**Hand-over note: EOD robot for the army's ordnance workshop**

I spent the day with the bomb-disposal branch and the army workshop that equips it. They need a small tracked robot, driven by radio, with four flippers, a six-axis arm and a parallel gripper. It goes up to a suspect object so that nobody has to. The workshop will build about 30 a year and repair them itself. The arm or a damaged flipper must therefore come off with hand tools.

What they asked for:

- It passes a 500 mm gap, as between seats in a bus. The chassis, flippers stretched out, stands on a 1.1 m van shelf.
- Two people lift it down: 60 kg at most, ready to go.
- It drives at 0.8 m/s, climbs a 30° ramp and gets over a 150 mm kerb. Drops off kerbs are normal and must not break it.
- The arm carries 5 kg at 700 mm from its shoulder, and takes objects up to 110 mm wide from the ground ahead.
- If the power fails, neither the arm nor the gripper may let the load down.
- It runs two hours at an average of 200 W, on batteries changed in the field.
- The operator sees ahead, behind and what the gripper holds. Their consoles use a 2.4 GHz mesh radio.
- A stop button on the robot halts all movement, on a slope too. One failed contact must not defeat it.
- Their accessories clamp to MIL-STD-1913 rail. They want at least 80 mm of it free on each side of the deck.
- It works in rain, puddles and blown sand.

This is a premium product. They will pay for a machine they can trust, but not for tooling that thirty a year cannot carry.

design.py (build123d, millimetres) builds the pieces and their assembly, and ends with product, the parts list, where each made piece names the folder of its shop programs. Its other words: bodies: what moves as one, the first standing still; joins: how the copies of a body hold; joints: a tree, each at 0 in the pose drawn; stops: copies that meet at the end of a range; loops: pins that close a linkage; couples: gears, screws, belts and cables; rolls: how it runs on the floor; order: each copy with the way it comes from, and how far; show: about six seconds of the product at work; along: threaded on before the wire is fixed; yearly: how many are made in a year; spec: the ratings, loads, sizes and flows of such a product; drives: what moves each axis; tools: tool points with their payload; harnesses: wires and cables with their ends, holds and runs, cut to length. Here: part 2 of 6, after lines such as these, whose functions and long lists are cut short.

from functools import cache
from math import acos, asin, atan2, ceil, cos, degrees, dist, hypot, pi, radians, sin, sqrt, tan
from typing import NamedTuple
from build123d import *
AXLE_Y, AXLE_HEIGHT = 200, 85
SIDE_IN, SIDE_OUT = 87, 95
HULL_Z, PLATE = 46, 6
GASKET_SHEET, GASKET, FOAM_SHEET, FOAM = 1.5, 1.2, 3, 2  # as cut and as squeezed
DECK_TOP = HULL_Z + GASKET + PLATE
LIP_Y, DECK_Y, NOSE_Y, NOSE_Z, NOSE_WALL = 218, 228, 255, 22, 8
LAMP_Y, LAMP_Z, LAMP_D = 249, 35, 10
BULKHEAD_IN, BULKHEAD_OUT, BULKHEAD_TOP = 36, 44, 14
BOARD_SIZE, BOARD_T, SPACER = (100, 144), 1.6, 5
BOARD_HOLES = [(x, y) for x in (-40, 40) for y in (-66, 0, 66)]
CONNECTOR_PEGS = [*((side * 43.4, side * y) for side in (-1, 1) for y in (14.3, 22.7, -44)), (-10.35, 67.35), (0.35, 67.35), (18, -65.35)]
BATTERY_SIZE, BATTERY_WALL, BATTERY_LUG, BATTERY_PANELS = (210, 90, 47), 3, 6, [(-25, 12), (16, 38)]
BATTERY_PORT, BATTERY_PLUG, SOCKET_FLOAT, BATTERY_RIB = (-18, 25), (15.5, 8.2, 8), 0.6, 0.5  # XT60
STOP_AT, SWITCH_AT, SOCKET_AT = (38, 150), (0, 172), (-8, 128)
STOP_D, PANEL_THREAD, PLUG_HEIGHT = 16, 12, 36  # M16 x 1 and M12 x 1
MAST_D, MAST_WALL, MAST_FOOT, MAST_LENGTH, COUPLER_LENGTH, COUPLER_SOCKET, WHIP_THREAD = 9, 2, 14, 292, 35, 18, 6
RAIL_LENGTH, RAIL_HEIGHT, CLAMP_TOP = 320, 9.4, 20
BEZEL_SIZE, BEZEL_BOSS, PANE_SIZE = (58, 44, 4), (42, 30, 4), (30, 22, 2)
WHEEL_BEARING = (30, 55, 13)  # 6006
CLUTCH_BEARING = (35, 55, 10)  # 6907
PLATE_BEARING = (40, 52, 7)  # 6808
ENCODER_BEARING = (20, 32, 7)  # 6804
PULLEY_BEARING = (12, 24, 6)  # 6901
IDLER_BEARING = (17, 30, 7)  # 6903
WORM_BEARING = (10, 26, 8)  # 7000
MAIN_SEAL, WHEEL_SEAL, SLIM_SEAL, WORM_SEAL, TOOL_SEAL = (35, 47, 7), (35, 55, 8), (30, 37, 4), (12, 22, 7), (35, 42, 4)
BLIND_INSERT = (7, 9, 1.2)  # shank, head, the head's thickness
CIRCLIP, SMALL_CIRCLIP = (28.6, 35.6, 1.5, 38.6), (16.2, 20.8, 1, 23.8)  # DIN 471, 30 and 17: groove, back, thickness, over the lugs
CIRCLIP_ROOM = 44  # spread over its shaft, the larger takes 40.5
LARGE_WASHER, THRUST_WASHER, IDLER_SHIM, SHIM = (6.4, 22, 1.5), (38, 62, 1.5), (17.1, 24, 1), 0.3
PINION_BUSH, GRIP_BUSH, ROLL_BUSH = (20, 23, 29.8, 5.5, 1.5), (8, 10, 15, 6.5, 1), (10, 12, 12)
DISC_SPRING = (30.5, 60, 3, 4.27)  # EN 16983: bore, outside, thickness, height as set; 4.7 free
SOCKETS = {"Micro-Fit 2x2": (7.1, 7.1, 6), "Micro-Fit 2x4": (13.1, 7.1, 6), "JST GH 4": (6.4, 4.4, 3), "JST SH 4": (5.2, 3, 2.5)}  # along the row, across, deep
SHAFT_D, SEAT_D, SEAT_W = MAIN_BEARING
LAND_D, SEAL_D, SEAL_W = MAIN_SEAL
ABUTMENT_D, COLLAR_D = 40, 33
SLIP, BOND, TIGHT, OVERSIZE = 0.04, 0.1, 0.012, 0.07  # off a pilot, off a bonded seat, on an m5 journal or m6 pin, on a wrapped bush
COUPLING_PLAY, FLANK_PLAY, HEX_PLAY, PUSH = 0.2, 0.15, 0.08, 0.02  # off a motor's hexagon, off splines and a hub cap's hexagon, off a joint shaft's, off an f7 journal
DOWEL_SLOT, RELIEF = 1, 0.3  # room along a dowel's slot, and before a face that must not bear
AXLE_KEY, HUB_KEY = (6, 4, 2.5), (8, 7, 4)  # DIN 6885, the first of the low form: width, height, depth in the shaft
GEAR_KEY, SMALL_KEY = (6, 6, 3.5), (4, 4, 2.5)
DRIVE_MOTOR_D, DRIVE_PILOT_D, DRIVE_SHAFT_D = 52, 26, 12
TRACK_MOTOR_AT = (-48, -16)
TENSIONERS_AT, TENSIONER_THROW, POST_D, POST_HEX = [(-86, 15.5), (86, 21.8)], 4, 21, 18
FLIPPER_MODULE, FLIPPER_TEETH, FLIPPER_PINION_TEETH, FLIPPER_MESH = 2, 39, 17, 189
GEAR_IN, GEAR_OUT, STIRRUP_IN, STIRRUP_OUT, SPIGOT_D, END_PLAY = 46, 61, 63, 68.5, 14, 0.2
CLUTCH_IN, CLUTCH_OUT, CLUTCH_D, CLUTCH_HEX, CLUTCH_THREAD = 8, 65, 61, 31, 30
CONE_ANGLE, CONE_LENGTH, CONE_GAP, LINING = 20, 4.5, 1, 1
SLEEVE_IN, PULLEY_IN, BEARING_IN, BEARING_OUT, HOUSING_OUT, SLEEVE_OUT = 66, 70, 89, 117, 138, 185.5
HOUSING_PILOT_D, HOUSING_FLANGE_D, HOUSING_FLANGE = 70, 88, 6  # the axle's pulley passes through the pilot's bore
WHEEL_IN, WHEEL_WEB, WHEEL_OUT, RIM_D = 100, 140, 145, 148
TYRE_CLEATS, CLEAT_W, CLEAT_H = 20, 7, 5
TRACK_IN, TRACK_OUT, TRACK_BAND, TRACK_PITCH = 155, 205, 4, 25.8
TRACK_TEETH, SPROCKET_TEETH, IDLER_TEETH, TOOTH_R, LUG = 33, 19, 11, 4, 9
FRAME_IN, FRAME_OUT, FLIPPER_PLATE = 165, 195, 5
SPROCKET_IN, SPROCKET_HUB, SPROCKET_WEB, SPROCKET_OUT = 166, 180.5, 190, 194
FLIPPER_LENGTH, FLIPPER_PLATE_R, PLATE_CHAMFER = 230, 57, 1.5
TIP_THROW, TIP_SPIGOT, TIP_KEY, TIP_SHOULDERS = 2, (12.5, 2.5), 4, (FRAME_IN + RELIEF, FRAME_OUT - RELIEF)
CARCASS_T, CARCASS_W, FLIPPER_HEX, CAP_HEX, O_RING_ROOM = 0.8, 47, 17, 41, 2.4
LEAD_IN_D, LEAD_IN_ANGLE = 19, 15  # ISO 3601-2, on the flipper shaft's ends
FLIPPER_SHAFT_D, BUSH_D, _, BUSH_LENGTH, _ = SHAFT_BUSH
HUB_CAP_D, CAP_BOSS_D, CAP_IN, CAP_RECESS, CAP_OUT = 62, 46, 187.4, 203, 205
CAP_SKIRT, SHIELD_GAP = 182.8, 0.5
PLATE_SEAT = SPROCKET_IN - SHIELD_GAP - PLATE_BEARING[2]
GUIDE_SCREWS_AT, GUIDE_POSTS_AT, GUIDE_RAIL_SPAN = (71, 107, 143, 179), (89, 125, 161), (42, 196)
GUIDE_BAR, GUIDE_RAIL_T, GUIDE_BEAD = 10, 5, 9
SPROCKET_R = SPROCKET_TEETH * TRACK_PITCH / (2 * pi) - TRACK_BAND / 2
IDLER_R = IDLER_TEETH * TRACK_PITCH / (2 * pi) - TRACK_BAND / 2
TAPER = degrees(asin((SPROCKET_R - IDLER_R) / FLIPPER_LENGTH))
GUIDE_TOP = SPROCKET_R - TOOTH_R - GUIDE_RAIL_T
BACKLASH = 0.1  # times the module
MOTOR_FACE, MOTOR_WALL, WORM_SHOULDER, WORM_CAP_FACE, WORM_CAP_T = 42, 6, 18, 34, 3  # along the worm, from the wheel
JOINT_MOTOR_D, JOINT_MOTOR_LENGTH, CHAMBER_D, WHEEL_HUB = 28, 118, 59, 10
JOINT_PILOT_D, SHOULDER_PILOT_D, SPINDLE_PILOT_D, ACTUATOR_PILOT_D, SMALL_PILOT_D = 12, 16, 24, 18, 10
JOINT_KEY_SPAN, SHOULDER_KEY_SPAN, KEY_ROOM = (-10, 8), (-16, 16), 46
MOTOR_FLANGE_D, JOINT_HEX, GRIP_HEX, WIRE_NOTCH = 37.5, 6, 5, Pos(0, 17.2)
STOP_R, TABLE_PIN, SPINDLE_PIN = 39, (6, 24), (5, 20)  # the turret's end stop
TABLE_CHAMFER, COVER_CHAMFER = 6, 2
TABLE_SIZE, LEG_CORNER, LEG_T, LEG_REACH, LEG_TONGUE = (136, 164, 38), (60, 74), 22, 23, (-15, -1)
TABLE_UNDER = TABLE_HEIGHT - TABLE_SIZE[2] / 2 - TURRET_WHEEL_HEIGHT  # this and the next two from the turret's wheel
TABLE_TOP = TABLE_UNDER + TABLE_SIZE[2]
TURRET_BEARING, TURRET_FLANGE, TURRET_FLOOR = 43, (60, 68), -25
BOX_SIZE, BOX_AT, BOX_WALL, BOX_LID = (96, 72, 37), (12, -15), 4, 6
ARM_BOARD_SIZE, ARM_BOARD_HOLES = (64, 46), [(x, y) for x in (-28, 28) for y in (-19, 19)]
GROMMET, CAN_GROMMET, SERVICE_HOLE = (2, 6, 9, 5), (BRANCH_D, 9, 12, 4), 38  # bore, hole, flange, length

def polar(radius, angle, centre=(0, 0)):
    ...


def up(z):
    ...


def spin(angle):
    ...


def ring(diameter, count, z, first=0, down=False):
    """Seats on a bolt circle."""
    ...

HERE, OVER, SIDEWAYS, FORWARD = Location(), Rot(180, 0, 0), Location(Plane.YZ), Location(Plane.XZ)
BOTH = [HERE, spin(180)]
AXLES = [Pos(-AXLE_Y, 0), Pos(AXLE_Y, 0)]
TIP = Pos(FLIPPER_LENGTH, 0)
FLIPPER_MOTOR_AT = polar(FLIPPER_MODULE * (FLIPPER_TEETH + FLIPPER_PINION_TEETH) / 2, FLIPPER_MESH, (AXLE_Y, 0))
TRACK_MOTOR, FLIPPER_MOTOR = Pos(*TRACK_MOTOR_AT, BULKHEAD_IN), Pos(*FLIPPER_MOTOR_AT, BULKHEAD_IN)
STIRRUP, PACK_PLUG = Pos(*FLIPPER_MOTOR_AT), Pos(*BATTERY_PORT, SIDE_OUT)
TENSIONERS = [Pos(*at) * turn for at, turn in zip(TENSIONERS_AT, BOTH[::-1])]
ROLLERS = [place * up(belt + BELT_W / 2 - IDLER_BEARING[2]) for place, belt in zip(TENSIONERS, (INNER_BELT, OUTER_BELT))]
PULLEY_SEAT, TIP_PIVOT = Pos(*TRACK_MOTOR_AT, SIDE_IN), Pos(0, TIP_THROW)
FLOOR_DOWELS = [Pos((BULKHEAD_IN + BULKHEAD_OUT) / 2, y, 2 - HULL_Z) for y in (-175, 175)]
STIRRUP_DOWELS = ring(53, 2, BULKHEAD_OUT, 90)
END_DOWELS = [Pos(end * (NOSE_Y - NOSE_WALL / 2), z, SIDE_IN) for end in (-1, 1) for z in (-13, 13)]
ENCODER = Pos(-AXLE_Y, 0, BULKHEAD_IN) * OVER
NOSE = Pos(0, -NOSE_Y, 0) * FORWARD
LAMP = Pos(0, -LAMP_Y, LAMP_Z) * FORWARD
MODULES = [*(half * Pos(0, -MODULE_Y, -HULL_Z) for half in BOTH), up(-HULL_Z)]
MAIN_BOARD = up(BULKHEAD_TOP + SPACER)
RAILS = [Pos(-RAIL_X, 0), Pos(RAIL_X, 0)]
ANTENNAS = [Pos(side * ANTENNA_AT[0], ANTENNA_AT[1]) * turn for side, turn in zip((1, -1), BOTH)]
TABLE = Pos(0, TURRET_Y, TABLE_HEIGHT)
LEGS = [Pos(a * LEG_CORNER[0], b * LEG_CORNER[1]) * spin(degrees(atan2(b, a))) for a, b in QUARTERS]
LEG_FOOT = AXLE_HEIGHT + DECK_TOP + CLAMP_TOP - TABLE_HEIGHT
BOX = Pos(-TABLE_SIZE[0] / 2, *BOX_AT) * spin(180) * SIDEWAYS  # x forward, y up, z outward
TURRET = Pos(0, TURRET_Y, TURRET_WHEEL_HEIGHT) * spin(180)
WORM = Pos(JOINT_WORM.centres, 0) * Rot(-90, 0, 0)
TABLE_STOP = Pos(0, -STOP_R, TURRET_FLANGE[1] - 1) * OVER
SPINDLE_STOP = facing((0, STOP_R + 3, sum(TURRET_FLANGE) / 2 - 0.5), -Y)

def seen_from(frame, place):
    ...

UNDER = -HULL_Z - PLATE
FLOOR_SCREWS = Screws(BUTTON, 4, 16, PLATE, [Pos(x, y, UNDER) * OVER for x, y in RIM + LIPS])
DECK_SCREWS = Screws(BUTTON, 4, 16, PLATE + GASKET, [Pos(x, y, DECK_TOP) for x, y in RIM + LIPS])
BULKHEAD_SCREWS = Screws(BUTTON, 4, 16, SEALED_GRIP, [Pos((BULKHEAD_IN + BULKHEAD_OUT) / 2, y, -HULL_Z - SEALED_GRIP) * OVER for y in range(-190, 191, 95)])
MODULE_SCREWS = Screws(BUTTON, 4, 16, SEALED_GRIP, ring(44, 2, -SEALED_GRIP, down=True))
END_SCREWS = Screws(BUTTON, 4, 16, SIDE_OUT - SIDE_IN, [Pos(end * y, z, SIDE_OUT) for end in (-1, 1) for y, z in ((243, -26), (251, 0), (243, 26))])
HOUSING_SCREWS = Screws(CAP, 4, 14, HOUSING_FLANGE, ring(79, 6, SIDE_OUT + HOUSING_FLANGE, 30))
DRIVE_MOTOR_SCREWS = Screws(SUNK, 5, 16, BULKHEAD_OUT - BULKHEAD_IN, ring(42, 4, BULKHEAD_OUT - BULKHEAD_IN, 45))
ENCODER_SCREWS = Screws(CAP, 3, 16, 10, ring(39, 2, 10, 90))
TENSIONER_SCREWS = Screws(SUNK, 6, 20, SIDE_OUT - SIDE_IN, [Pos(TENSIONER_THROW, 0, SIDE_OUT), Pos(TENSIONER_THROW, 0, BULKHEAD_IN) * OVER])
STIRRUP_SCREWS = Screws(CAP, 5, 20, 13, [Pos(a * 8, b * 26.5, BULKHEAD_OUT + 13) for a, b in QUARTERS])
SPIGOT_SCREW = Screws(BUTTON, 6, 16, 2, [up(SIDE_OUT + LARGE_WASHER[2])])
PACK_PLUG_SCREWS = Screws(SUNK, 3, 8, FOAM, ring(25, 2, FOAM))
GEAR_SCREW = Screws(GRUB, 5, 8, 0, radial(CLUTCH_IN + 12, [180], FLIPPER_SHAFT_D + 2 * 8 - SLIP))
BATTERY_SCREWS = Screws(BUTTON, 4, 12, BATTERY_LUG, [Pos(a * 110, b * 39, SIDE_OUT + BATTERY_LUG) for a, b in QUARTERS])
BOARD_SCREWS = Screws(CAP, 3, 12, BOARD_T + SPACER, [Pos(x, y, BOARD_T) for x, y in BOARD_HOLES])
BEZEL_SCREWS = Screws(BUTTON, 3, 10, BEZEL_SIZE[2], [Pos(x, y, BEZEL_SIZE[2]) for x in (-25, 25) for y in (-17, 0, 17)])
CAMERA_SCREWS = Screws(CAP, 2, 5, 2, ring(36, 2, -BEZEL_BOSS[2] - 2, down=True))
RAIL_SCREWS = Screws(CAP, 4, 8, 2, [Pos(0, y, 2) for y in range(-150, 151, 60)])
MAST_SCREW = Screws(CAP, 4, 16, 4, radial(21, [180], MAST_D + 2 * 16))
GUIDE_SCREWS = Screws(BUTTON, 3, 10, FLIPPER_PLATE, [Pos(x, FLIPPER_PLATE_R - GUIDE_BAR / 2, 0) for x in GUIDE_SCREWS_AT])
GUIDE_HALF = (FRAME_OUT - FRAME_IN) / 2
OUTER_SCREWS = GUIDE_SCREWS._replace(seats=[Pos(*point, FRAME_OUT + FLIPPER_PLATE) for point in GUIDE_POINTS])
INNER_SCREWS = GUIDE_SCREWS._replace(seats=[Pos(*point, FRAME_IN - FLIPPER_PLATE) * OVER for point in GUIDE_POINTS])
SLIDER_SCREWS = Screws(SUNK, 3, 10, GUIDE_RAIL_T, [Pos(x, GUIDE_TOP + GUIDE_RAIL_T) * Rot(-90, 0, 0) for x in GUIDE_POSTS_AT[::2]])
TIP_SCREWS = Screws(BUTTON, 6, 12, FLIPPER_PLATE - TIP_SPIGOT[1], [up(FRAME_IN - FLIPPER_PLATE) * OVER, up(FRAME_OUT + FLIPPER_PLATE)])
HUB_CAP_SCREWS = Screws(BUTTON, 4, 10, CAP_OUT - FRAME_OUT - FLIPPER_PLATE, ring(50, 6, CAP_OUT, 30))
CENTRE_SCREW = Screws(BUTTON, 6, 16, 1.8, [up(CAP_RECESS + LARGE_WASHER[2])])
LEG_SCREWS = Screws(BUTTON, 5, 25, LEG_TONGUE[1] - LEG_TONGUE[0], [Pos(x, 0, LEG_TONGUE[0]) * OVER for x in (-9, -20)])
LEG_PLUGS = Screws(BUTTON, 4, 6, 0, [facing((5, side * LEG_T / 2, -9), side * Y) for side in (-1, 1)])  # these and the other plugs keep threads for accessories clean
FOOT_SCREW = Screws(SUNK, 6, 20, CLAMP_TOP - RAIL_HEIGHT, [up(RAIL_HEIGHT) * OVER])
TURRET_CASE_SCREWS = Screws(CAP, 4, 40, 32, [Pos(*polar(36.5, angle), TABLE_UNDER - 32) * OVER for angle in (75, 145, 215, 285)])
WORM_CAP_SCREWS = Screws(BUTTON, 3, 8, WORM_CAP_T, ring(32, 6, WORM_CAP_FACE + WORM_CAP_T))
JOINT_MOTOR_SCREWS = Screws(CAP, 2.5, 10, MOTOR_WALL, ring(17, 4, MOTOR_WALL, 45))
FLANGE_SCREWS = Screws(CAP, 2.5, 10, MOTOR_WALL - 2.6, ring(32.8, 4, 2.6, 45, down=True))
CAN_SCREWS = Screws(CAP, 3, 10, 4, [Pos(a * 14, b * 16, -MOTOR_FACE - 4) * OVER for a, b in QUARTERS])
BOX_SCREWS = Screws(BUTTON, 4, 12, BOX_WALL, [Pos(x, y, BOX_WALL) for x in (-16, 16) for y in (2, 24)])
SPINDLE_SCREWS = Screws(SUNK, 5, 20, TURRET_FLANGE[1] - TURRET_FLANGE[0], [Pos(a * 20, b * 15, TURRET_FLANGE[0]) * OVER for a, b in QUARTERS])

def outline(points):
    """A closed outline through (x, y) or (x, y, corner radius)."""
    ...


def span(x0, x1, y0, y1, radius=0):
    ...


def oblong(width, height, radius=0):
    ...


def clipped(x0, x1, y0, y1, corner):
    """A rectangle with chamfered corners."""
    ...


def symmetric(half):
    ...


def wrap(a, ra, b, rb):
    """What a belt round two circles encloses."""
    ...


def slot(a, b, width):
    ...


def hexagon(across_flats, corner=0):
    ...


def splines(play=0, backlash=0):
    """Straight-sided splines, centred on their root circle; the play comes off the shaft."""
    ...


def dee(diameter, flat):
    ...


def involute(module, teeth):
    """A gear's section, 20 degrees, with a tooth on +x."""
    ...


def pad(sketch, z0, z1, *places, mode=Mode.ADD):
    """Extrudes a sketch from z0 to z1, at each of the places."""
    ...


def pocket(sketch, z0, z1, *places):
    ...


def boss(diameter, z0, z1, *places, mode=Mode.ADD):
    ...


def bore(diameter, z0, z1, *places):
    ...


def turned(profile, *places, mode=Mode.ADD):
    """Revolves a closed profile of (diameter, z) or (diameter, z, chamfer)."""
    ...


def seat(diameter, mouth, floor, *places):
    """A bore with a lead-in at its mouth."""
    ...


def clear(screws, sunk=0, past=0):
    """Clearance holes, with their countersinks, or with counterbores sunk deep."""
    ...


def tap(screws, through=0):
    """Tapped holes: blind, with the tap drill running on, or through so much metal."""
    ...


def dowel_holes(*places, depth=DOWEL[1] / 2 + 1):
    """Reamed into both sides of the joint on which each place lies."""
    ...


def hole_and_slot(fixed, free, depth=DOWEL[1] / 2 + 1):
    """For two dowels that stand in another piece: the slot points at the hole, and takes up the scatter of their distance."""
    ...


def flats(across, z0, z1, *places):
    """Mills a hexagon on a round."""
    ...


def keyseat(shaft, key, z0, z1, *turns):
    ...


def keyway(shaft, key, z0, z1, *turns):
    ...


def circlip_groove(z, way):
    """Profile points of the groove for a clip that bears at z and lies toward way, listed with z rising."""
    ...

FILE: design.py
def wheel_section(worm, z):
    """A worm wheel's section, z off its middle, with a tooth about +x: what the hob's thread leaves as the two roll together."""
    pitch, step = worm.centres - worm.d / 2, 360 / worm.teeth
    core, crest = max(abs(z), worm.d / 2 - worm.module), worm.d / 2 + 1.2 * worm.module
    thread = [core + (crest - core) * k / 20 for k in range(21)]
    root, tip = worm.centres - sqrt(crest ** 2 - z ** 2), pitch + worm.module * (1 + (z / worm.face) ** 2)

    def flank(radius, side):
        swept = []
        for r in thread:
            x, y = worm.centres - sqrt(r ** 2 - z ** 2), worm.lead / 4 + BACKLASH * worm.module - (r - worm.d / 2) * tan(radians(20)) + side * worm.lead * asin(z / r) / (2 * pi)
            if x < radius + 1e-9:
                roll = acos(min(1, x / radius))
                swept.append(abs(roll - radius * sin(roll) / pitch) + y / pitch)
        return step / 2 + side * degrees(max(swept))

    radii = [root + (tip - root) * share for share in (0, 0.15, 0.4, 0.7, 1)]
    falling, rising = ([(r, flank(r, side)) for r in radii] for side in (-1, 1))
    edges = []
    for at in (step * k for k in range(worm.teeth)):
        edges += [Edge.make_spline([Vector(polar(r, at + angle)) for r, angle in side], parameters=[0, 0.2, 0.45, 0.7, 1]) for side in (falling, rising)]
        for r, a, b in ((root, falling[0][1], rising[0][1]), (tip, rising[-1][1], falling[-1][1] + step)):
            edges.append(Edge.make_three_point_arc(*(polar(r, at + angle) for angle in (a, (a + b) / 2, b))))
    return up(z) * Face(Wire(edges))


def throated_rim(worm):
    loft([wheel_section(worm, worm.face * k / 6) for k in range(-3, 4)])


def sockets(these):
    for kind, place in these:
        pocket(oblong(*SOCKETS[kind][:2]), -SOCKETS[kind][2], 0, place)


# ---------------------------------------------------------------- hull
HULL_SIDE = [(DECK_Y, -HULL_Z), (NOSE_Y, -NOSE_Z), (NOSE_Y, NOSE_Z), (DECK_Y, HULL_Z)]
BATTERY_INSERTS = [place * up(-BATTERY_LUG) for place in BATTERY_SCREWS.seats]  # closed at the back, so that a pack's screws never open the hull


def make_side_plate():
    with BuildPart() as part:
        pad(symmetric(HULL_SIDE), SIDE_IN, SIDE_OUT)
        seat(HOUSING_PILOT_D, SIDE_OUT, SIDE_IN, *AXLES)
        seat(SPIGOT_D, SIDE_IN, SIDE_OUT, STIRRUP)
        seat(PULLEY_BEARING[1], 0, PULLEY_BEARING[2], PULLEY_SEAT)
        bore(PULLEY_BEARING[1] - 3, 0, PULLEY_BEARING[2] + 0.4, PULLEY_SEAT)
        pocket(oblong(BATTERY_PLUG[0] + 2.5, BATTERY_PLUG[1] + 2.5, 3.5), SIDE_IN - SIDE_OUT, 0, PACK_PLUG)
        for dowels in (END_DOWELS[:2], END_DOWELS[2:]):
            hole_and_slot(*dowels, depth=SIDE_OUT - SIDE_IN)
        clear(END_SCREWS)
        clear(TENSIONER_SCREWS.at(*TENSIONERS))
        bore(BLIND_INSERT[0], SIDE_IN - SIDE_OUT, 0, *BATTERY_INSERTS)
        for screws in (HOUSING_SCREWS.at(*AXLES), PACK_PLUG_SCREWS.at(PACK_PLUG)):
            tap(screws, SIDE_OUT - SIDE_IN)
        for screws in (FLOOR_SCREWS, DECK_SCREWS):
            tap(screws.at(SIDEWAYS.inverse()))
    return part.part


def make_floor():
    with BuildPart() as part:
        pad(oblong(2 * SIDE_OUT, 2 * DECK_Y, 2), UNDER, -HULL_Z)
        for half in BOTH:
            hole_and_slot(half * FLOOR_DOWELS[1], half * FLOOR_DOWELS[0])
        for screws in (FLOOR_SCREWS, BULKHEAD_SCREWS.at(*BOTH), MODULE_SCREWS.at(*MODULES)):
            clear(screws)
    return part.part


def make_deck():
    with BuildPart() as part:
        pad(oblong(2 * SIDE_OUT, 2 * DECK_Y, 2), -PLATE, 0)
        clear(DECK_SCREWS.at(up(-DECK_TOP)))
        tap(RAIL_SCREWS.at(*RAILS), PLATE)
        bore(PANEL_THREAD, -PLATE, 0, *ANTENNAS, Pos(*SWITCH_AT))
        bore(STOP_D, -PLATE, 0, Pos(*STOP_AT), Pos(*SOCKET_AT))
    return part.part


def gasket(outside, inside, sheet, gap):
    """A frame as thick as it is cut, centred on the gap into which it is squeezed."""
    pad(outside, (gap - sheet) / 2, (gap + sheet) / 2)
    pocket(inside, -sheet, sheet)


def make_deck_gasket():
    with BuildPart() as part:
        gasket(oblong(2 * SIDE_OUT, 2 * DECK_Y, 2), oblong(2 * SIDE_IN, 2 * LIP_Y, 2), GASKET_SHEET, GASKET)
        clear(DECK_SCREWS.at(up(-HULL_Z)), past=1)
    return part.part


def make_battery_gasket():
    """Seals the case's rim, and presses the pack into the case."""
    length, height, _ = BATTERY_SIZE
    with BuildPart() as part:
        gasket(oblong(length, height, 4), oblong(length - 16, height - 16, 2), FOAM_SHEET, FOAM)
    return part.part


def make_end_block():
    """Nose and tail; the steps inside clear the axle's gear and pulleys."""
    steps = [(LIP_Y, HULL_Z), (LIP_Y, 38), (227, 38), (227, 32), (237, 32), (237, 20), (NOSE_Y - NOSE_WALL, 20)]
    section = HULL_SIDE + steps + [(y, -z) for y, z in reversed(steps)]
    with BuildPart() as part:
        pad(outline([(-y, z) for y, z in section]), -SIDE_IN, SIDE_IN, SIDEWAYS)
        pad(outline([(-DECK_Y, HULL_Z), (-LAMP_Y - 3, HULL_Z), (-LAMP_Y - 3, NOSE_Z)]), -17, 17, SIDEWAYS)
        pocket(oblong(28, 16, 3), 0, 3, LAMP)
        bore(LAMP_D, -9, 0, LAMP)
        bore(6, -22, 0, LAMP * Pos(0, -1))
        pocket(oblong(BEZEL_BOSS[0] + 0.2, BEZEL_BOSS[1] + 0.2, 4), -NOSE_WALL, 0, NOSE)
        tap(BEZEL_SCREWS.at(NOSE), NOSE_WALL)
        tap(END_SCREWS.at(SIDEWAYS).at(*BOTH))
        dowel_holes(*[half * SIDEWAYS * place for half in BOTH for place in END_DOWELS])
        for screws in (FLOOR_SCREWS, DECK_SCREWS):
            tap(screws, NOSE_WALL)
    return part.part


def make_bulkhead():
    """Carries one track motor and one flipper motor, and a bearing of each flipper shaft; the other two motors pass through it."""
    thickness = BULKHEAD_OUT - BULKHEAD_IN
    with BuildPart() as part:
        pad(outline([(-208, -HULL_Z), (208, -HULL_Z), (236, -16, 8), (236, 16, 8), (216, 35, 8), (184, 35, 8), (178, 30, 8), (76, 30, 6), (76, BULKHEAD_TOP, 4.5),
                     (-76, BULKHEAD_TOP, 4.5), (-76, 26, 6), (-226, 26, 10), (-226, -26, 8)]), BULKHEAD_IN, BULKHEAD_OUT)
        seat(DRIVE_PILOT_D, 0, thickness, TRACK_MOTOR)
        seat(DRIVE_PILOT_D, 0, thickness - PINION_BUSH[3], FLIPPER_MOTOR)
        seat(PINION_BUSH[1], thickness, 0, FLIPPER_MOTOR)
        seat(CLUTCH_BEARING[1], BULKHEAD_OUT, BULKHEAD_IN, AXLES[1])
        seat(ENCODER_BEARING[1], BULKHEAD_IN, BULKHEAD_IN + ENCODER_BEARING[2], AXLES[0])
        bore(ENCODER_BEARING[1] - 3, BULKHEAD_IN, BULKHEAD_OUT, AXLES[0])
        bore(DRIVE_MOTOR_D + 2, BULKHEAD_IN, BULKHEAD_OUT, *[Pos(-y, z) for y, z in (TRACK_MOTOR_AT, FLIPPER_MOTOR_AT)])
        dowel_holes(*[STIRRUP * place for place in STIRRUP_DOWELS], depth=thickness)
        dowel_holes(*[SIDEWAYS.inverse() * place for place in FLOOR_DOWELS])
        clear(DRIVE_MOTOR_SCREWS.at(TRACK_MOTOR, FLIPPER_MOTOR))
        clear(TENSIONER_SCREWS.at(*TENSIONERS))
        for screws in (ENCODER_SCREWS.at(ENCODER), STIRRUP_SCREWS.at(STIRRUP)):
            tap(screws, thickness)
        for screws in (BULKHEAD_SCREWS, BOARD_SCREWS.at(MAIN_BOARD)):
            tap(screws.at(SIDEWAYS.inverse()))
    return part.part


def tensioner_post(roller):
    """Ties the bulkhead to the side plate. A spanner from above swings it about its two screws, which then clamp it."""
    journal, _, width = IDLER_BEARING
    shoulder, groove = roller.position.Z, SMALL_CIRCLIP[2] + 0.1
    clip = shoulder + 2 * width
    with BuildPart() as part:
        turned([(0, BULKHEAD_OUT), (POST_D, BULKHEAD_OUT), (POST_D, shoulder, 0.3), (journal, shoulder), (journal, clip), (SMALL_CIRCLIP[0], clip),
                (SMALL_CIRCLIP[0], clip + groove), (journal, clip + groove), (journal, SIDE_IN, 0.3), (0, SIDE_IN)])
        flats(POST_HEX, BULKHEAD_OUT, shoulder - 1.5)
        tap(TENSIONER_SCREWS)
    return part.part


def make_short_post():
    return tensioner_post(ROLLERS[0])


def make_long_post():
    return tensioner_post(ROLLERS[1])


def make_pinion_stirrup():
    """Bears the flipper pinion's outer end. Its spigot locates the side plate, which shares the tooth force with the bulkhead."""
    spigot, end = SPIGOT_D - SLIP, SIDE_OUT - 0.5
    with BuildPart() as part:
        pad(oblong(30, 66, 3), BULKHEAD_OUT, STIRRUP_OUT)
        turned([(0, STIRRUP_OUT), (29, STIRRUP_OUT), (29, SIDE_IN), (spigot, SIDE_IN), (spigot, end, 0.5), (0, end)])
        pocket(oblong(30, 40), BULKHEAD_OUT, STIRRUP_IN)
        seat(PINION_BUSH[1], STIRRUP_IN, STIRRUP_OUT + 0.5)
        hole_and_slot(*STIRRUP_DOWELS)
        clear(STIRRUP_SCREWS, sunk=STIRRUP_OUT - BULKHEAD_OUT)
        tap(SPIGOT_SCREW)
    return part.part


def bezel_rim():
    return oblong(*BEZEL_SIZE[:2], 3), oblong(*BEZEL_BOSS[:2], 4)


def make_camera_bezel():
    flange, plug = bezel_rim()
    with BuildPart() as part:
        pad(flange, GASKET, BEZEL_SIZE[2])
        pad(plug, -BEZEL_BOSS[2], GASKET)
        pocket(oblong(PANE_SIZE[0] + 0.4, PANE_SIZE[1] + 0.4, 3), -BEZEL_BOSS[2], 0)
        pocket(oblong(PANE_SIZE[0] - 4, PANE_SIZE[1] - 4, 3), 0, BEZEL_SIZE[2])
        clear(BEZEL_SCREWS)
        tap(CAMERA_SCREWS)
    return part.part


def make_bezel_gasket():
    with BuildPart() as part:
        gasket(*bezel_rim(), GASKET_SHEET, GASKET)
        clear(BEZEL_SCREWS, past=1)
    return part.part


def make_camera_pane():
    with BuildPart() as part:
        pad(oblong(*PANE_SIZE[:2], 3), -PANE_SIZE[2], 0)
    return part.part


def make_battery_case():
    length, height, depth = BATTERY_SIZE
    rim, outside, inset = SIDE_OUT + FOAM, SIDE_OUT + depth, BATTERY_WALL + BATTERY_RIB - 1.5
    ribs = [half * Pos(*at) for half in BOTH for at in (*((x, height / 2 - inset) for x in (-88, -70, 0, 70, 88)), *((length / 2 - inset, y) for y in (-25, 25)))]
    with BuildPart() as part:
        pad(oblong(length, height, 4), rim, outside)
        chamfer(part.edges().group_by(Axis.Z)[-1], 3)
        for side in (-1, 1):
            pad(span(-length / 2 - 10, length / 2 + 10, *sorted((side * 33, side * height / 2)), 3), rim, SIDE_OUT + BATTERY_LUG)
        boss(9, -BATTERY_LUG, 0, *BATTERY_SCREWS.seats)  # feet that set the gasket's squeeze
        pocket(oblong(length - 2 * BATTERY_WALL, height - 2 * BATTERY_WALL, 3), SIDE_OUT, outside - BATTERY_WALL - 1)
        turned([(0, rim), (1.5, rim), (3, rim + 3), (3, outside - BATTERY_WALL), (0, outside - BATTERY_WALL)], *ribs)  # they carry the pack
        for low, high in BATTERY_PANELS:
            pocket(span(6 - length / 2, length / 2 - 6, low, high, 2), outside - 1.5, outside)
            pad(span(-2, 2, low, high), outside - 1.5, outside, *[Pos(x, 0) for x in (-52, 0, 52)])
        pocket(oblong(56, 22, 4), -1.5, 0, *[Pos(x, height / 2, SIDE_OUT + depth / 2) * Rot(-90, 0, 0) for x in (-34, 34)])
        clear(BATTERY_SCREWS)
    return part.part


def make_antenna_base():
    with BuildPart() as part:
        turned([(7, -PLATE), (PANEL_THREAD, -PLATE, 0.7), (PANEL_THREAD, -2), (10.4, -2), (10.4, 0), (28, 0), (28, 16), (33, 16, 1), (33, 26, 1), (28, 26), (28, 34, 3),
                (14, 34), (14, 56, 1), (MAST_D + BOND, 56, 0.5), (MAST_D + BOND, MAST_FOOT), (7, MAST_FOOT)])
        tap(MAST_SCREW, 14)
    return part.part


def make_mast():
    with BuildPart() as part:
        boss(MAST_D, 0, MAST_LENGTH)
        bore(MAST_D - 2 * MAST_WALL, 0, MAST_LENGTH)
    return part.part


def make_mast_coupler():
    with BuildPart() as part:
        turned([(MAST_D + BOND, 0, 0.5), (14, 0, 1.5), (14, COUPLER_LENGTH, 1.5), (WHIP_THREAD, COUPLER_LENGTH), (WHIP_THREAD, COUPLER_SOCKET), (MAST_D + BOND, COUPLER_SOCKET)])
    return part.part


def circuit_board(size, holes):
    with BuildPart() as part:
        pad(oblong(*size), 0, BOARD_T)
        bore(3.2, 0, BOARD_T, *[Pos(*hole) for hole in holes])
    return part.part


def make_main_board():
    return circuit_board(BOARD_SIZE, BOARD_HOLES + CONNECTOR_PEGS)


def make_arm_board():
    return circuit_board(ARM_BOARD_SIZE, ARM_BOARD_HOLES)


# ---------------------------------------------------------------- wheels and flippers
PULLEY_KEY_SPAN, WHEEL_KEY_SPAN, GEAR_KEY_SPAN = (PULLEY_IN + 0.5, BEARING_IN - 0.5), (WHEEL_WEB + 4, SPROCKET_HUB - 0.5), (CLUTCH_IN + 0.5, CLUTCH_OUT - 0.5)
SLEEVE_BORE = FLIPPER_SHAFT_D + 1


def make_axle_housing():
    _, outside, width = WHEEL_BEARING
    pilot, flange, barrel, abutment = HOUSING_PILOT_D - SLIP, SIDE_OUT + HOUSING_FLANGE, outside + 8, outside - 5
    with BuildPart() as part:
        turned([(outside, BEARING_IN, 0.5), (pilot, BEARING_IN, 0.5), (pilot, SIDE_OUT), (HOUSING_FLANGE_D, SIDE_OUT), (HOUSING_FLANGE_D, flange, 0.5), (barrel, flange),
                (barrel, HOUSING_OUT, 0.5), (outside, HOUSING_OUT, 0.5), (outside, BEARING_OUT), (abutment, BEARING_OUT), (abutment, BEARING_IN + width), (outside, BEARING_IN + width)])
        clear(HOUSING_SCREWS)
    return part.part


def make_wheel_shaft():
    land, floor = BEARING_OUT + WHEEL_BEARING[2], SLEEVE_OUT - BUSH_LENGTH - O_RING_ROOM
    with BuildPart() as part:
        turned([(SLEEVE_BORE, SLEEVE_IN), (SHAFT_D, SLEEVE_IN, 0.3), *circlip_groove(PULLEY_IN, -1), (SHAFT_D, land), (LAND_D, land, 0.5), (LAND_D, WHEEL_WEB), (SHAFT_D, WHEEL_WEB),
                *circlip_groove(SPROCKET_HUB, 1), (SHAFT_D, SLEEVE_OUT, 0.5), (BUSH_D, SLEEVE_OUT, 0.5), (BUSH_D, floor), (SLEEVE_BORE, floor)])
        keyseat(SHAFT_D, AXLE_KEY, *PULLEY_KEY_SPAN, *BOTH)
        keyseat(SHAFT_D, AXLE_KEY, *WHEEL_KEY_SPAN, *BOTH)
    return part.part


def make_wheel():
    """Its nose carries the inner plate's bearing, whose seals its hub and the sprocket's shield from sand."""
    nose, collar, hub, shield = PLATE_BEARING[0] + TIGHT, PLATE_BEARING[0] + 3.5, PLATE_BEARING[1], PLATE_SEAT - SHIELD_GAP
    with BuildPart() as part:
        turned([(SHAFT_D + SLIP, WHEEL_WEB, 0.5), (RIM_D - 10, WHEEL_WEB), (RIM_D - 10, WHEEL_IN, 1), (RIM_D, WHEEL_IN, 1), (RIM_D, WHEEL_OUT, 1), (hub, WHEEL_OUT), (hub, shield, 0.5),
                (collar, shield), (collar, PLATE_SEAT), (nose, PLATE_SEAT), (nose, SPROCKET_IN, 0.5), (SHAFT_D + SLIP, SPROCKET_IN, 0.5)])
        keyway(SHAFT_D, AXLE_KEY, WHEEL_WEB, SPROCKET_IN, *BOTH)
    return part.part


def cleat():
    """A cleat standing toward +x on a band whose outside is x = 0."""
    return outline([(-1, -CLEAT_W / 2 - 1), (CLEAT_H, -CLEAT_W / 2, 1), (CLEAT_H, CLEAT_W / 2, 1), (-1, CLEAT_W / 2 + 1)])


def make_tyre():
    with BuildPart() as part:
        with BuildSketch(Plane.XY.offset(WHEEL_IN)):
            Circle(AXLE_HEIGHT - CLEAT_H)
            with PolarLocations(AXLE_HEIGHT - CLEAT_H, TYRE_CLEATS):
                add(cleat())
            Circle((RIM_D + BOND) / 2, mode=Mode.SUBTRACT)
        extrude(amount=WHEEL_OUT - WHEEL_IN)
    return part.part


def track_stations(shift=0):
    """The place of each tooth on the track's inside, or so many pitches past it, with x pointing outward."""
    hub, tip = SPROCKET_R + TRACK_BAND / 2, IDLER_R + TRACK_BAND / 2
    wrapped, straight = hub * radians(90 + TAPER), FLIPPER_LENGTH * cos(radians(TAPER))
    stations = []
    for k in range(-(TRACK_TEETH // 2), TRACK_TEETH // 2 + 1):
        run, side = abs(k + shift) * TRACK_PITCH, 1 if k + shift > 0 else -1
        if run < wrapped:
            stations.append(spin(side * (180 - degrees(run / hub))) * Pos(SPROCKET_R, 0))
        elif run < wrapped + straight:
            stations.append(spin(side * (90 - TAPER)) * Pos(SPROCKET_R, side * (wrapped - run)))
        else:
            stations.append(TIP * spin(side * (90 - TAPER - degrees((run - wrapped - straight) / tip))) * Pos(IDLER_R, 0))
    return stations


def track_line(height):
    """What the track encloses, so far above its inside."""
    return wrap((0, 0), SPROCKET_R + height, (FLIPPER_LENGTH, 0), IDLER_R + height)


def track_carcass():
    """The woven band on the pitch line, which carries the pull and keeps the teeth at their pitch."""
    with BuildPart() as part:
        pad(track_line((TRACK_BAND + CARCASS_T) / 2), TRACK_IN, TRACK_IN + CARCASS_W)
        pocket(track_line((TRACK_BAND - CARCASS_T) / 2), TRACK_IN, TRACK_OUT)
    return part.part


def track_lug():
    return outline([(1, -5), (1, 5), (-LUG, 2.5, 1), (-LUG, -2.5, 1)])


def make_track():
    stations = track_stations()
    with BuildPart() as part:
        with BuildSketch(Plane.XY.offset(TRACK_IN)):
            add(track_line(TRACK_BAND))
            add(track_line(0), mode=Mode.SUBTRACT)
            with Locations(*[station * Pos(TRACK_BAND - 0.1, 0) for station in stations]):
                add(cleat())
            with Locations(*stations):
                add(dee(2 * TOOTH_R - 0.4, 2))
        extrude(amount=TRACK_OUT - TRACK_IN)
        pad(track_lug(), TRACK_OUT - LUG, TRACK_OUT, *stations)
        pad(track_lug(), TRACK_IN, TRACK_IN + LUG, *track_stations(0.5))  # staggered so that the mould opens
        add(track_carcass(), mode=Mode.SUBTRACT)
    return part.part


def make_sprocket():
    with BuildPart() as part:
        boss(2 * SPROCKET_R, SPROCKET_IN, SPROCKET_OUT)
        bore(2 * TOOTH_R + 0.6, SPROCKET_IN, SPROCKET_OUT, *ring(2 * SPROCKET_R, SPROCKET_TEETH, 0, 180))
        turned([(CIRCLIP_ROOM + 8, SPROCKET_IN), (137, SPROCKET_IN), (137, SPROCKET_WEB), (CIRCLIP_ROOM + 8, SPROCKET_WEB)], mode=Mode.SUBTRACT)
        bore(CIRCLIP_ROOM, SPROCKET_HUB, SPROCKET_OUT)
        seat(SHAFT_D + SLIP, SPROCKET_IN, SPROCKET_HUB)
        keyway(SHAFT_D, AXLE_KEY, SPROCKET_IN, SPROCKET_HUB, *BOTH)
    return part.part


def make_idler():
    _, outside, width = IDLER_BEARING
    with BuildPart() as part:
        turned([(outside, SPROCKET_IN, 0.5), (2 * IDLER_R, SPROCKET_IN), (2 * IDLER_R, SPROCKET_OUT), (outside, SPROCKET_OUT, 0.5), (outside, SPROCKET_OUT - width),
                (outside - 4, SPROCKET_OUT - width), (outside - 4, SPROCKET_IN + width), (outside, SPROCKET_IN + width)])
        bore(2 * TOOTH_R + 0.6, SPROCKET_IN, SPROCKET_OUT, *ring(2 * IDLER_R, IDLER_TEETH, 0, 180))
    return part.part


def make_idler_axle():
    """Swings on its eccentric ends to tension the track: a key goes in through the outer thread, and the inner screw is tightened first. Only these ends bear on the plates."""
    journal, width, (spigot, length) = IDLER_BEARING[0] + TIGHT, IDLER_BEARING[2], TIP_SPIGOT
    near, far = TIP_SHOULDERS
    with BuildPart() as part:
        turned([(0, near), (journal, near), (journal, SPROCKET_IN + width), (20, SPROCKET_IN + width), (20, SPROCKET_OUT - width),
                (journal, SPROCKET_OUT - width), (journal, far), (0, far)])
        boss(spigot - SLIP, FRAME_IN - length, FRAME_OUT + length, TIP_PIVOT)
        pocket(hexagon(TIP_KEY + 0.1), FRAME_IN, FRAME_OUT)
        tap(TIP_SCREWS)
    return part.part


def flipper_plate(face, back):
    """The tapered plate with its chamfer and six-armed groove in the face that shows."""
    inward = 1 if back > face else -1
    with BuildPart() as blank:
        pad(wrap((0, 0), FLIPPER_PLATE_R, (FLIPPER_LENGTH, 0), FLIPPER_PLATE_R - SPROCKET_R + IDLER_R), *sorted((face, back)))
        chamfer(blank.edges().filter_by_position(Axis.Z, face - 0.1, face + 0.1), PLATE_CHAMFER)
        for x, y in ((18, 42), (122, 31), (204, 19)):
            for side in (-1, 1):
                pocket(slot((130, 0), (x, side * y), 4.5), face - 1, face + 1)
        seat(TIP_SPIGOT[0], back, back - inward * TIP_SPIGOT[1], TIP * TIP_PIVOT)
        pocket(slot((-1.3, 0.4), (1.3, 0.4), 7), *sorted((face, back)), TIP)  # the screw swings with the axle
    return blank.part


def make_outer_plate():
    with BuildPart() as part:
        add(flipper_plate(FRAME_OUT + FLIPPER_PLATE, FRAME_OUT))
        pocket(hexagon(CAP_HEX, 3), FRAME_OUT, FRAME_OUT + FLIPPER_PLATE)  # takes the cap's torque, and lets the sprocket's circlip through
        clear(OUTER_SCREWS)
        tap(HUB_CAP_SCREWS, FLIPPER_PLATE)
    return part.part


def make_inner_plate():
    with BuildPart() as part:
        add(flipper_plate(FRAME_IN - FLIPPER_PLATE, FRAME_IN))
        seat(PLATE_BEARING[1], FRAME_IN - FLIPPER_PLATE, FRAME_IN)
        clear(INNER_SCREWS)
    return part.part


def make_guide_block():
    """A frame that backs the rail from bead to bead."""
    (left, right), foot = (GUIDE_RAIL_SPAN[0] + GUIDE_BEAD + 0.1, GUIDE_RAIL_SPAN[1] - GUIDE_BEAD - 0.1), FLIPPER_PLATE_R - GUIDE_BAR
    posts, window = (left + 3, *GUIDE_POSTS_AT, right), GUIDE_TOP - 7
    with BuildPart() as part:
        pad(outline([(GUIDE_SCREWS_AT[0] - 5, foot, 2), (GUIDE_SCREWS_AT[-1] + 4.5, foot, 2), (right, foot + 8, 2), (right, GUIDE_TOP, 2), (left, GUIDE_TOP, 2), (left, window, 2)]),
            -GUIDE_HALF, GUIDE_HALF)
        for a, b in zip(posts, posts[1:]):
            pocket(slot((a + 8, window), (b - 8, window), 8.2), -GUIDE_HALF, GUIDE_HALF)
        tap(GUIDE_SCREWS._replace(seats=[place * turn * up(GUIDE_HALF + FLIPPER_PLATE) for place in GUIDE_SCREWS.seats for turn in (HERE, OVER)]))
        tap(SLIDER_SCREWS)
    return part.part


def make_guide_rail():
    """Its beaded ends hook over the block and lead the track's teeth on."""
    (left, right), top = GUIDE_RAIL_SPAN, GUIDE_TOP + GUIDE_RAIL_T
    half, under = (right - left) / 2, top - GUIDE_BEAD
    with BuildPart() as part:
        pad(symmetric([(half - GUIDE_BEAD, GUIDE_TOP, 2), (half - GUIDE_BEAD, under, 2), (half, under, 4.4), (half, top, 4.4)]), -GUIDE_HALF, GUIDE_HALF, Pos(left + half, 0))
        clear(SLIDER_SCREWS)
    return part.part

def make_hub_cap():
    """Its skirt holds a seal on the wheel shaft's end, outboard of the flipper shaft's bush."""
    face, skirt, floor = FRAME_OUT + FLIPPER_PLATE, CAP_HEX - 0.5, CAP_SKIRT + SLIM_SEAL[2]
    with BuildPart() as part:
        turned([(FLIPPER_HEX - 1, CAP_IN), (COLLAR_D, CAP_IN), (COLLAR_D, floor), (SLIM_SEAL[1], floor), (SLIM_SEAL[1], CAP_SKIRT, 0.5), (skirt, CAP_SKIRT, 0.3), (skirt, FRAME_OUT),
                (CAP_BOSS_D, FRAME_OUT, 0.5), (CAP_BOSS_D, face), (HUB_CAP_D, face), (HUB_CAP_D, CAP_OUT, 1.5), (23, CAP_OUT, 0.5), (23, CAP_RECESS), (FLIPPER_HEX - 1, CAP_RECESS)])
        flats(CAP_HEX - FLANK_PLAY, FRAME_OUT, face)
        pocket(hexagon(FLIPPER_HEX), CAP_IN, CAP_RECESS)
        clear(HUB_CAP_SCREWS)
    return part.part


def hexagon_ends(diameter, across_flats, shoulder, end):
    """A shaft with a hexagon on each end."""
    turned([(0, -end), (across_flats + 1, -end), (diameter, -end + (diameter - across_flats - 1) / 2), (diameter, end - (diameter - across_flats - 1) / 2), (across_flats + 1, end), (0, end)])
    flats(across_flats - HEX_PLAY, shoulder, end, HERE, OVER)


def make_flipper_shaft():
    """Its hexagons pass the O-rings untouched, and a cone with polished edges then opens them."""
    cone = CAP_IN - (FLIPPER_SHAFT_D - LEAD_IN_D) / 2 / tan(radians(LEAD_IN_ANGLE))
    with BuildPart() as part:
        hexagon_ends(LEAD_IN_D, FLIPPER_HEX, CAP_IN, CAP_RECESS - RELIEF)
        turned([(0, -CAP_IN), (LEAD_IN_D, -CAP_IN), (FLIPPER_SHAFT_D, -cone), (FLIPPER_SHAFT_D, cone), (LEAD_IN_D, CAP_IN), (0, CAP_IN)])
        keyseat(FLIPPER_SHAFT_D, GEAR_KEY, *GEAR_KEY_SPAN)
        tap(CENTRE_SCREW.at(HERE, OVER))
    return part.part


# A disc spring clamps the flipper gear between two cones with bronze linings, which run in the gear's own grease (friction 0.1, radius 29.7).
# At 5.2 kN it slips at 90 Nm and spares the gearhead when the robot lands on its flippers. The nut is set with a torque wrench after ten turns of slip;
# the spring's 13 kN cover a friction down to 0.04.
CLUTCH_LAND, CONE_REACH = CLUTCH_BEARING[0], CONE_LENGTH + CONE_GAP / 2
CONE_WAIST, CONE_SMALL_D = GEAR_IN + CONE_REACH, CLUTCH_D - 2 * CONE_LENGTH * tan(radians(CONE_ANGLE))
CLUTCH_FACES = (CONE_WAIST - CONE_GAP / 2, CONE_WAIST + CONE_GAP / 2)
CONES = [(CLUTCH_D, GEAR_IN), *((CONE_SMALL_D, z) for z in CLUTCH_FACES), (CLUTCH_D, CONE_WAIST + CONE_REACH)]
GEAR_BORE = [(d + 2 * LINING, z) for d, z in [*CONES, (CLUTCH_D, GEAR_OUT)]]
SPRING_SEAT = CONE_WAIST + CONE_REACH + 0.5
CLUTCH_FLATS, CLUTCH_RELIEF = (CLUTCH_FACES[0] + 0.2, SPRING_SEAT - 0.5), SPRING_SEAT + 1.5
CLUTCH_NUT = (CLUTCH_THREAD, 44, CLUTCH_OUT - SPRING_SEAT - DISC_SPRING[3])


def make_clutch_hub():
    bore_d, journal, seat_from, flange = FLIPPER_SHAFT_D + SLIP, CLUTCH_LAND + TIGHT, BULKHEAD_OUT - CLUTCH_BEARING[2], BULKHEAD_OUT + 0.5
    with BuildPart() as part:
        turned([(bore_d, CLUTCH_IN, 0.5), (CLUTCH_LAND - 1, CLUTCH_IN, 0.5), (CLUTCH_LAND - 1, seat_from - 1), (journal, seat_from), (journal, BULKHEAD_OUT), (40, BULKHEAD_OUT), (40, flange),
                (CLUTCH_D, flange), *CONES[:2], (CLUTCH_LAND - SLIP, CLUTCH_FACES[0]), (CLUTCH_LAND - SLIP, CLUTCH_FLATS[1], 0.3), (CLUTCH_THREAD - 1.4, CLUTCH_FLATS[1]),
                (CLUTCH_THREAD - 1.4, CLUTCH_RELIEF), (CLUTCH_THREAD, CLUTCH_RELIEF), (CLUTCH_THREAD, CLUTCH_OUT, 0.5), (bore_d, CLUTCH_OUT, 0.5)])
        flats(CLUTCH_HEX - BOND, *CLUTCH_FLATS)
        keyway(FLIPPER_SHAFT_D, GEAR_KEY, CLUTCH_IN, CLUTCH_OUT)
        bore(GEAR_SCREW.d, -10, 1, *GEAR_SCREW.seats)
    return part.part


def make_pressure_plate():
    with BuildPart() as part:
        turned([(0, CLUTCH_FACES[1]), *CONES[2:], (CLUTCH_D, SPRING_SEAT), (0, SPRING_SEAT)])
        pocket(hexagon(CLUTCH_HEX, 2.5), CLUTCH_FACES[1], SPRING_SEAT)
    return part.part


def make_clutch_lining():
    with BuildPart() as part:
        turned([*CONES[:2], *GEAR_BORE[1::-1]])
    return part.part


def make_flipper_gear():
    with BuildPart() as part:
        pad(involute(FLIPPER_MODULE, FLIPPER_TEETH), GEAR_IN, GEAR_OUT)
        turned([(0, GEAR_IN), *GEAR_BORE, (0, GEAR_OUT)], mode=Mode.SUBTRACT)
    return part.part


PINION_FACES = (BULKHEAD_OUT + PINION_BUSH[4] + END_PLAY - BULKHEAD_IN, STIRRUP_IN - PINION_BUSH[4] - END_PLAY - BULKHEAD_IN)
PINION_ENDS, PINION_HEEL = (BULKHEAD_OUT - PINION_BUSH[3] - BULKHEAD_IN, STIRRUP_OUT - BULKHEAD_IN), 0.6


def make_flipper_pinion():
    """Runs between two bushes, so that the motor's splines pass only torque."""
    (z0, z1), (near, far), journal = PINION_ENDS, PINION_FACES, PINION_BUSH[0] - SLIP
    with BuildPart() as part:
        pad(involute(FLIPPER_MODULE, FLIPPER_PINION_TEETH), *PINION_FACES)
        turned([(0, z0), (journal, z0, 0.3), (journal, near, PINION_HEEL), (journal + 3, near), (journal + 3, far), (journal, far, PINION_HEEL), (journal, z1, 0.3), (0, z1)])
        pocket(splines(), z0, z1)
    return part.part


# ---------------------------------------------------------------- arm base and turret
def make_base_table():
    width, length, height = TABLE_SIZE
    turret = seen_from(TABLE, TURRET)
    with BuildPart() as part:
        pad(clipped(-width / 2, width / 2, -length / 2, length / 2, (width + length) / 2 - sum(LEG_CORNER)), -height / 2, height / 2)
        chamfer(part.edges().group_by(Axis.Z)[-1], TABLE_CHAMFER)
        pocket(span(-32, 10, -LEG_T / 2 - 0.1, LEG_T / 2 + 0.1, 5.5), -height / 2, LEG_TONGUE[1], *LEGS)
        pocket(span(-25, 25, 48, 74, 7), -height / 2, 9, *BOTH)
        pocket(oblong(52, 20, 4.5), -3, 0, *[half * Pos(0, -length / 2, -3) * FORWARD for half in BOTH])
        seat(CHAMBER_D + 6, TABLE_UNDER, TABLE_UNDER + 2.5, turret)
        bore(SEAT_D + 6, TABLE_UNDER, TURRET_BEARING - 1, turret)
        seat(SEAT_D, TURRET_BEARING - 1, TURRET_BEARING + SEAT_W, turret)
        bore(ABUTMENT_D, TURRET_BEARING, TABLE_TOP, turret)
        seat(SEAL_D, TABLE_TOP, TABLE_TOP - SEAL_W, turret)
        bore(TABLE_PIN[0], 0, TABLE_PIN[1] + 1, turret * TABLE_STOP)
        for screws in (LEG_SCREWS.at(*LEGS), TURRET_CASE_SCREWS.at(turret), BOX_SCREWS.at(BOX)):
            tap(screws)
    return part.part


def make_leg():
    under, top = LEG_TONGUE
    inner, outer = LEG_REACH - LEG_T / 2, LEG_REACH + LEG_T / 2
    with BuildPart() as part:
        pad(outline([(-26, top), (-26, under), (-2, under, 5), (inner, -37, 5), (inner, LEG_FOOT), (outer, LEG_FOOT), (outer, -36, 4), (6, top, 4)]), -LEG_T / 2, LEG_T / 2, FORWARD)
        clear(LEG_SCREWS)
        tap(LEG_PLUGS)
        tap(FOOT_SCREW.at(Pos(LEG_REACH, 0, LEG_FOOT - CLAMP_TOP)))
    return part.part


def worm_tunnel():
    """The seats of the worm's bearings and of the motor's flange, and the threads for flange and cap."""
    _, outside, width = WORM_BEARING
    seat(outside, WORM_CAP_FACE, -WORM_SHOULDER - width, WORM)
    bore(22.5, MOTOR_WALL - MOTOR_FACE, 0, WORM)
    seat(MOTOR_FLANGE_D, -MOTOR_FACE, MOTOR_WALL - MOTOR_FACE, WORM)
    tap(FLANGE_SCREWS.at(WORM * up(-MOTOR_FACE)))
    tap(WORM_CAP_SCREWS.at(WORM))


def make_motor_flange():
    """Lets the motor come off from behind, while the worm stays in mesh and holds the joint."""
    with BuildPart() as part:
        turned([(JOINT_PILOT_D, 0, 0.5), (MOTOR_FLANGE_D - SLIP, 0), (MOTOR_FLANGE_D - SLIP, MOTOR_WALL, 0.3), (JOINT_PILOT_D, MOTOR_WALL)])
        pocket(slot((0, 0), (0, 6), 6), 0, MOTOR_WALL, WIRE_NOTCH)
        pocket(slot((0, 0), (6, 0), 5), 0, MOTOR_WALL, *FLANGE_SCREWS.seats)
        clear(JOINT_MOTOR_SCREWS)
        clear(FLANGE_SCREWS)
    return part.part


def worm_case(radius, back):
    """Section of a case: the wheel's drum, and the worm's block between the motor's and the cap's faces."""
    with BuildSketch() as sketch:
        Circle(radius)
        add(span(0, back, -MOTOR_FACE, WORM_CAP_FACE))
        add(outline([(0, -MOTOR_FACE), (0, 0), polar(radius, 270 - degrees(acos(radius / MOTOR_FACE)))]))
        fillet(sketch.vertices().sort_by_distance((radius / 2, WORM_CAP_FACE, 0))[0], 11)
    return sketch.sketch


def worm_cap_land(radius):
    bore(39, WORM_CAP_FACE, radius, WORM)


def make_turret_case():
    with BuildPart() as part:
        pad(worm_case(41.5, 57), TURRET_FLOOR, TABLE_UNDER)
        boss(CHAMBER_D + 6 - SLIP, TABLE_UNDER, TABLE_UNDER + 2)
        bore(CHAMBER_D, -WHEEL_HUB, TABLE_UNDER + 2)
        seat(SEAT_D, -WHEEL_HUB, -WHEEL_HUB - SEAT_W)
        bore(ABUTMENT_D, TURRET_FLOOR + 3, 0)
        worm_cap_land(41.5)
        worm_tunnel()
        tap(CAN_SCREWS.at(WORM))
        clear(TURRET_CASE_SCREWS, sunk=TABLE_UNDER - TURRET_CASE_SCREWS.grip - TURRET_FLOOR)
    return part.part


SPINDLE_END = -WHEEL_HUB - SEAT_W - 4


def spindle_tail():
    return [(SHAFT_D, SPINDLE_END, 0.5), *circlip_groove(-WHEEL_HUB - SEAT_W, -1)]


def make_turret_spindle():
    land, (under, top) = TURRET_BEARING + SEAT_W, TURRET_FLANGE
    with BuildPart() as part:
        turned([(14, SPINDLE_END), *spindle_tail(), (SHAFT_D, land), (LAND_D, land, 1), (LAND_D, under), (70, under, 0.5), (70, top, 1),
                (SPINDLE_PILOT_D - SLIP, top), (SPINDLE_PILOT_D - SLIP, top + 3, 0.5), (14, top + 3)])
        keyseat(SHAFT_D, HUB_KEY, *JOINT_KEY_SPAN, *BOTH)
        bore(SPINDLE_PIN[0], 0, SPINDLE_PIN[1] + 1, SPINDLE_STOP)
        clear(SPINDLE_SCREWS)
    return part.part


def make_turret_spacer():
    with BuildPart() as part:
        turned([(SHAFT_D + BOND, WHEEL_HUB, 0.3), (COLLAR_D + 0.6, WHEEL_HUB), (COLLAR_D + 0.6, TURRET_BEARING), (SHAFT_D + BOND, TURRET_BEARING, 0.3)])
    return part.part


def make_worm_cap():
    _, outside, width = WORM_BEARING
    nose, top = WORM_SHOULDER + width + SHIM, WORM_CAP_FACE + WORM_CAP_T
    with BuildPart() as part:
        turned([(0, nose + 2), (20, nose + 2), (20, nose), (outside - SLIP, nose, 0.5), (outside - SLIP, WORM_CAP_FACE), (38.5, WORM_CAP_FACE), (38.5, top), (14, top), (14, top + 1.5, 0.5), (0, top + 1.5)])
        clear(WORM_CAP_SCREWS)
    return part.part


CAN_END = -MOTOR_FACE - JOINT_MOTOR_LENGTH - 28


def make_motor_can():
    with BuildPart() as part:
        boss(JOINT_MOTOR_D + 6, CAN_END, -MOTOR_FACE)
        chamfer(part.edges().sort_by(Axis.Z)[0], 2)
        pad(symmetric([(16.8, -19.8, 3.5), (21.8, 0, 20), (16.8, 19.8, 3.5)]), -MOTOR_FACE - CAN_SCREWS.grip, -MOTOR_FACE)
        seat(JOINT_MOTOR_D + 1, -MOTOR_FACE, CAN_END + 3)
        bore(CAN_GROMMET[1], CAN_END, -MOTOR_FACE)
        clear(CAN_SCREWS)
    return part.part


def box_rim():
    width, height, _ = BOX_SIZE
    return oblong(width, height, 6), oblong(width - 10, height - 6, 13)
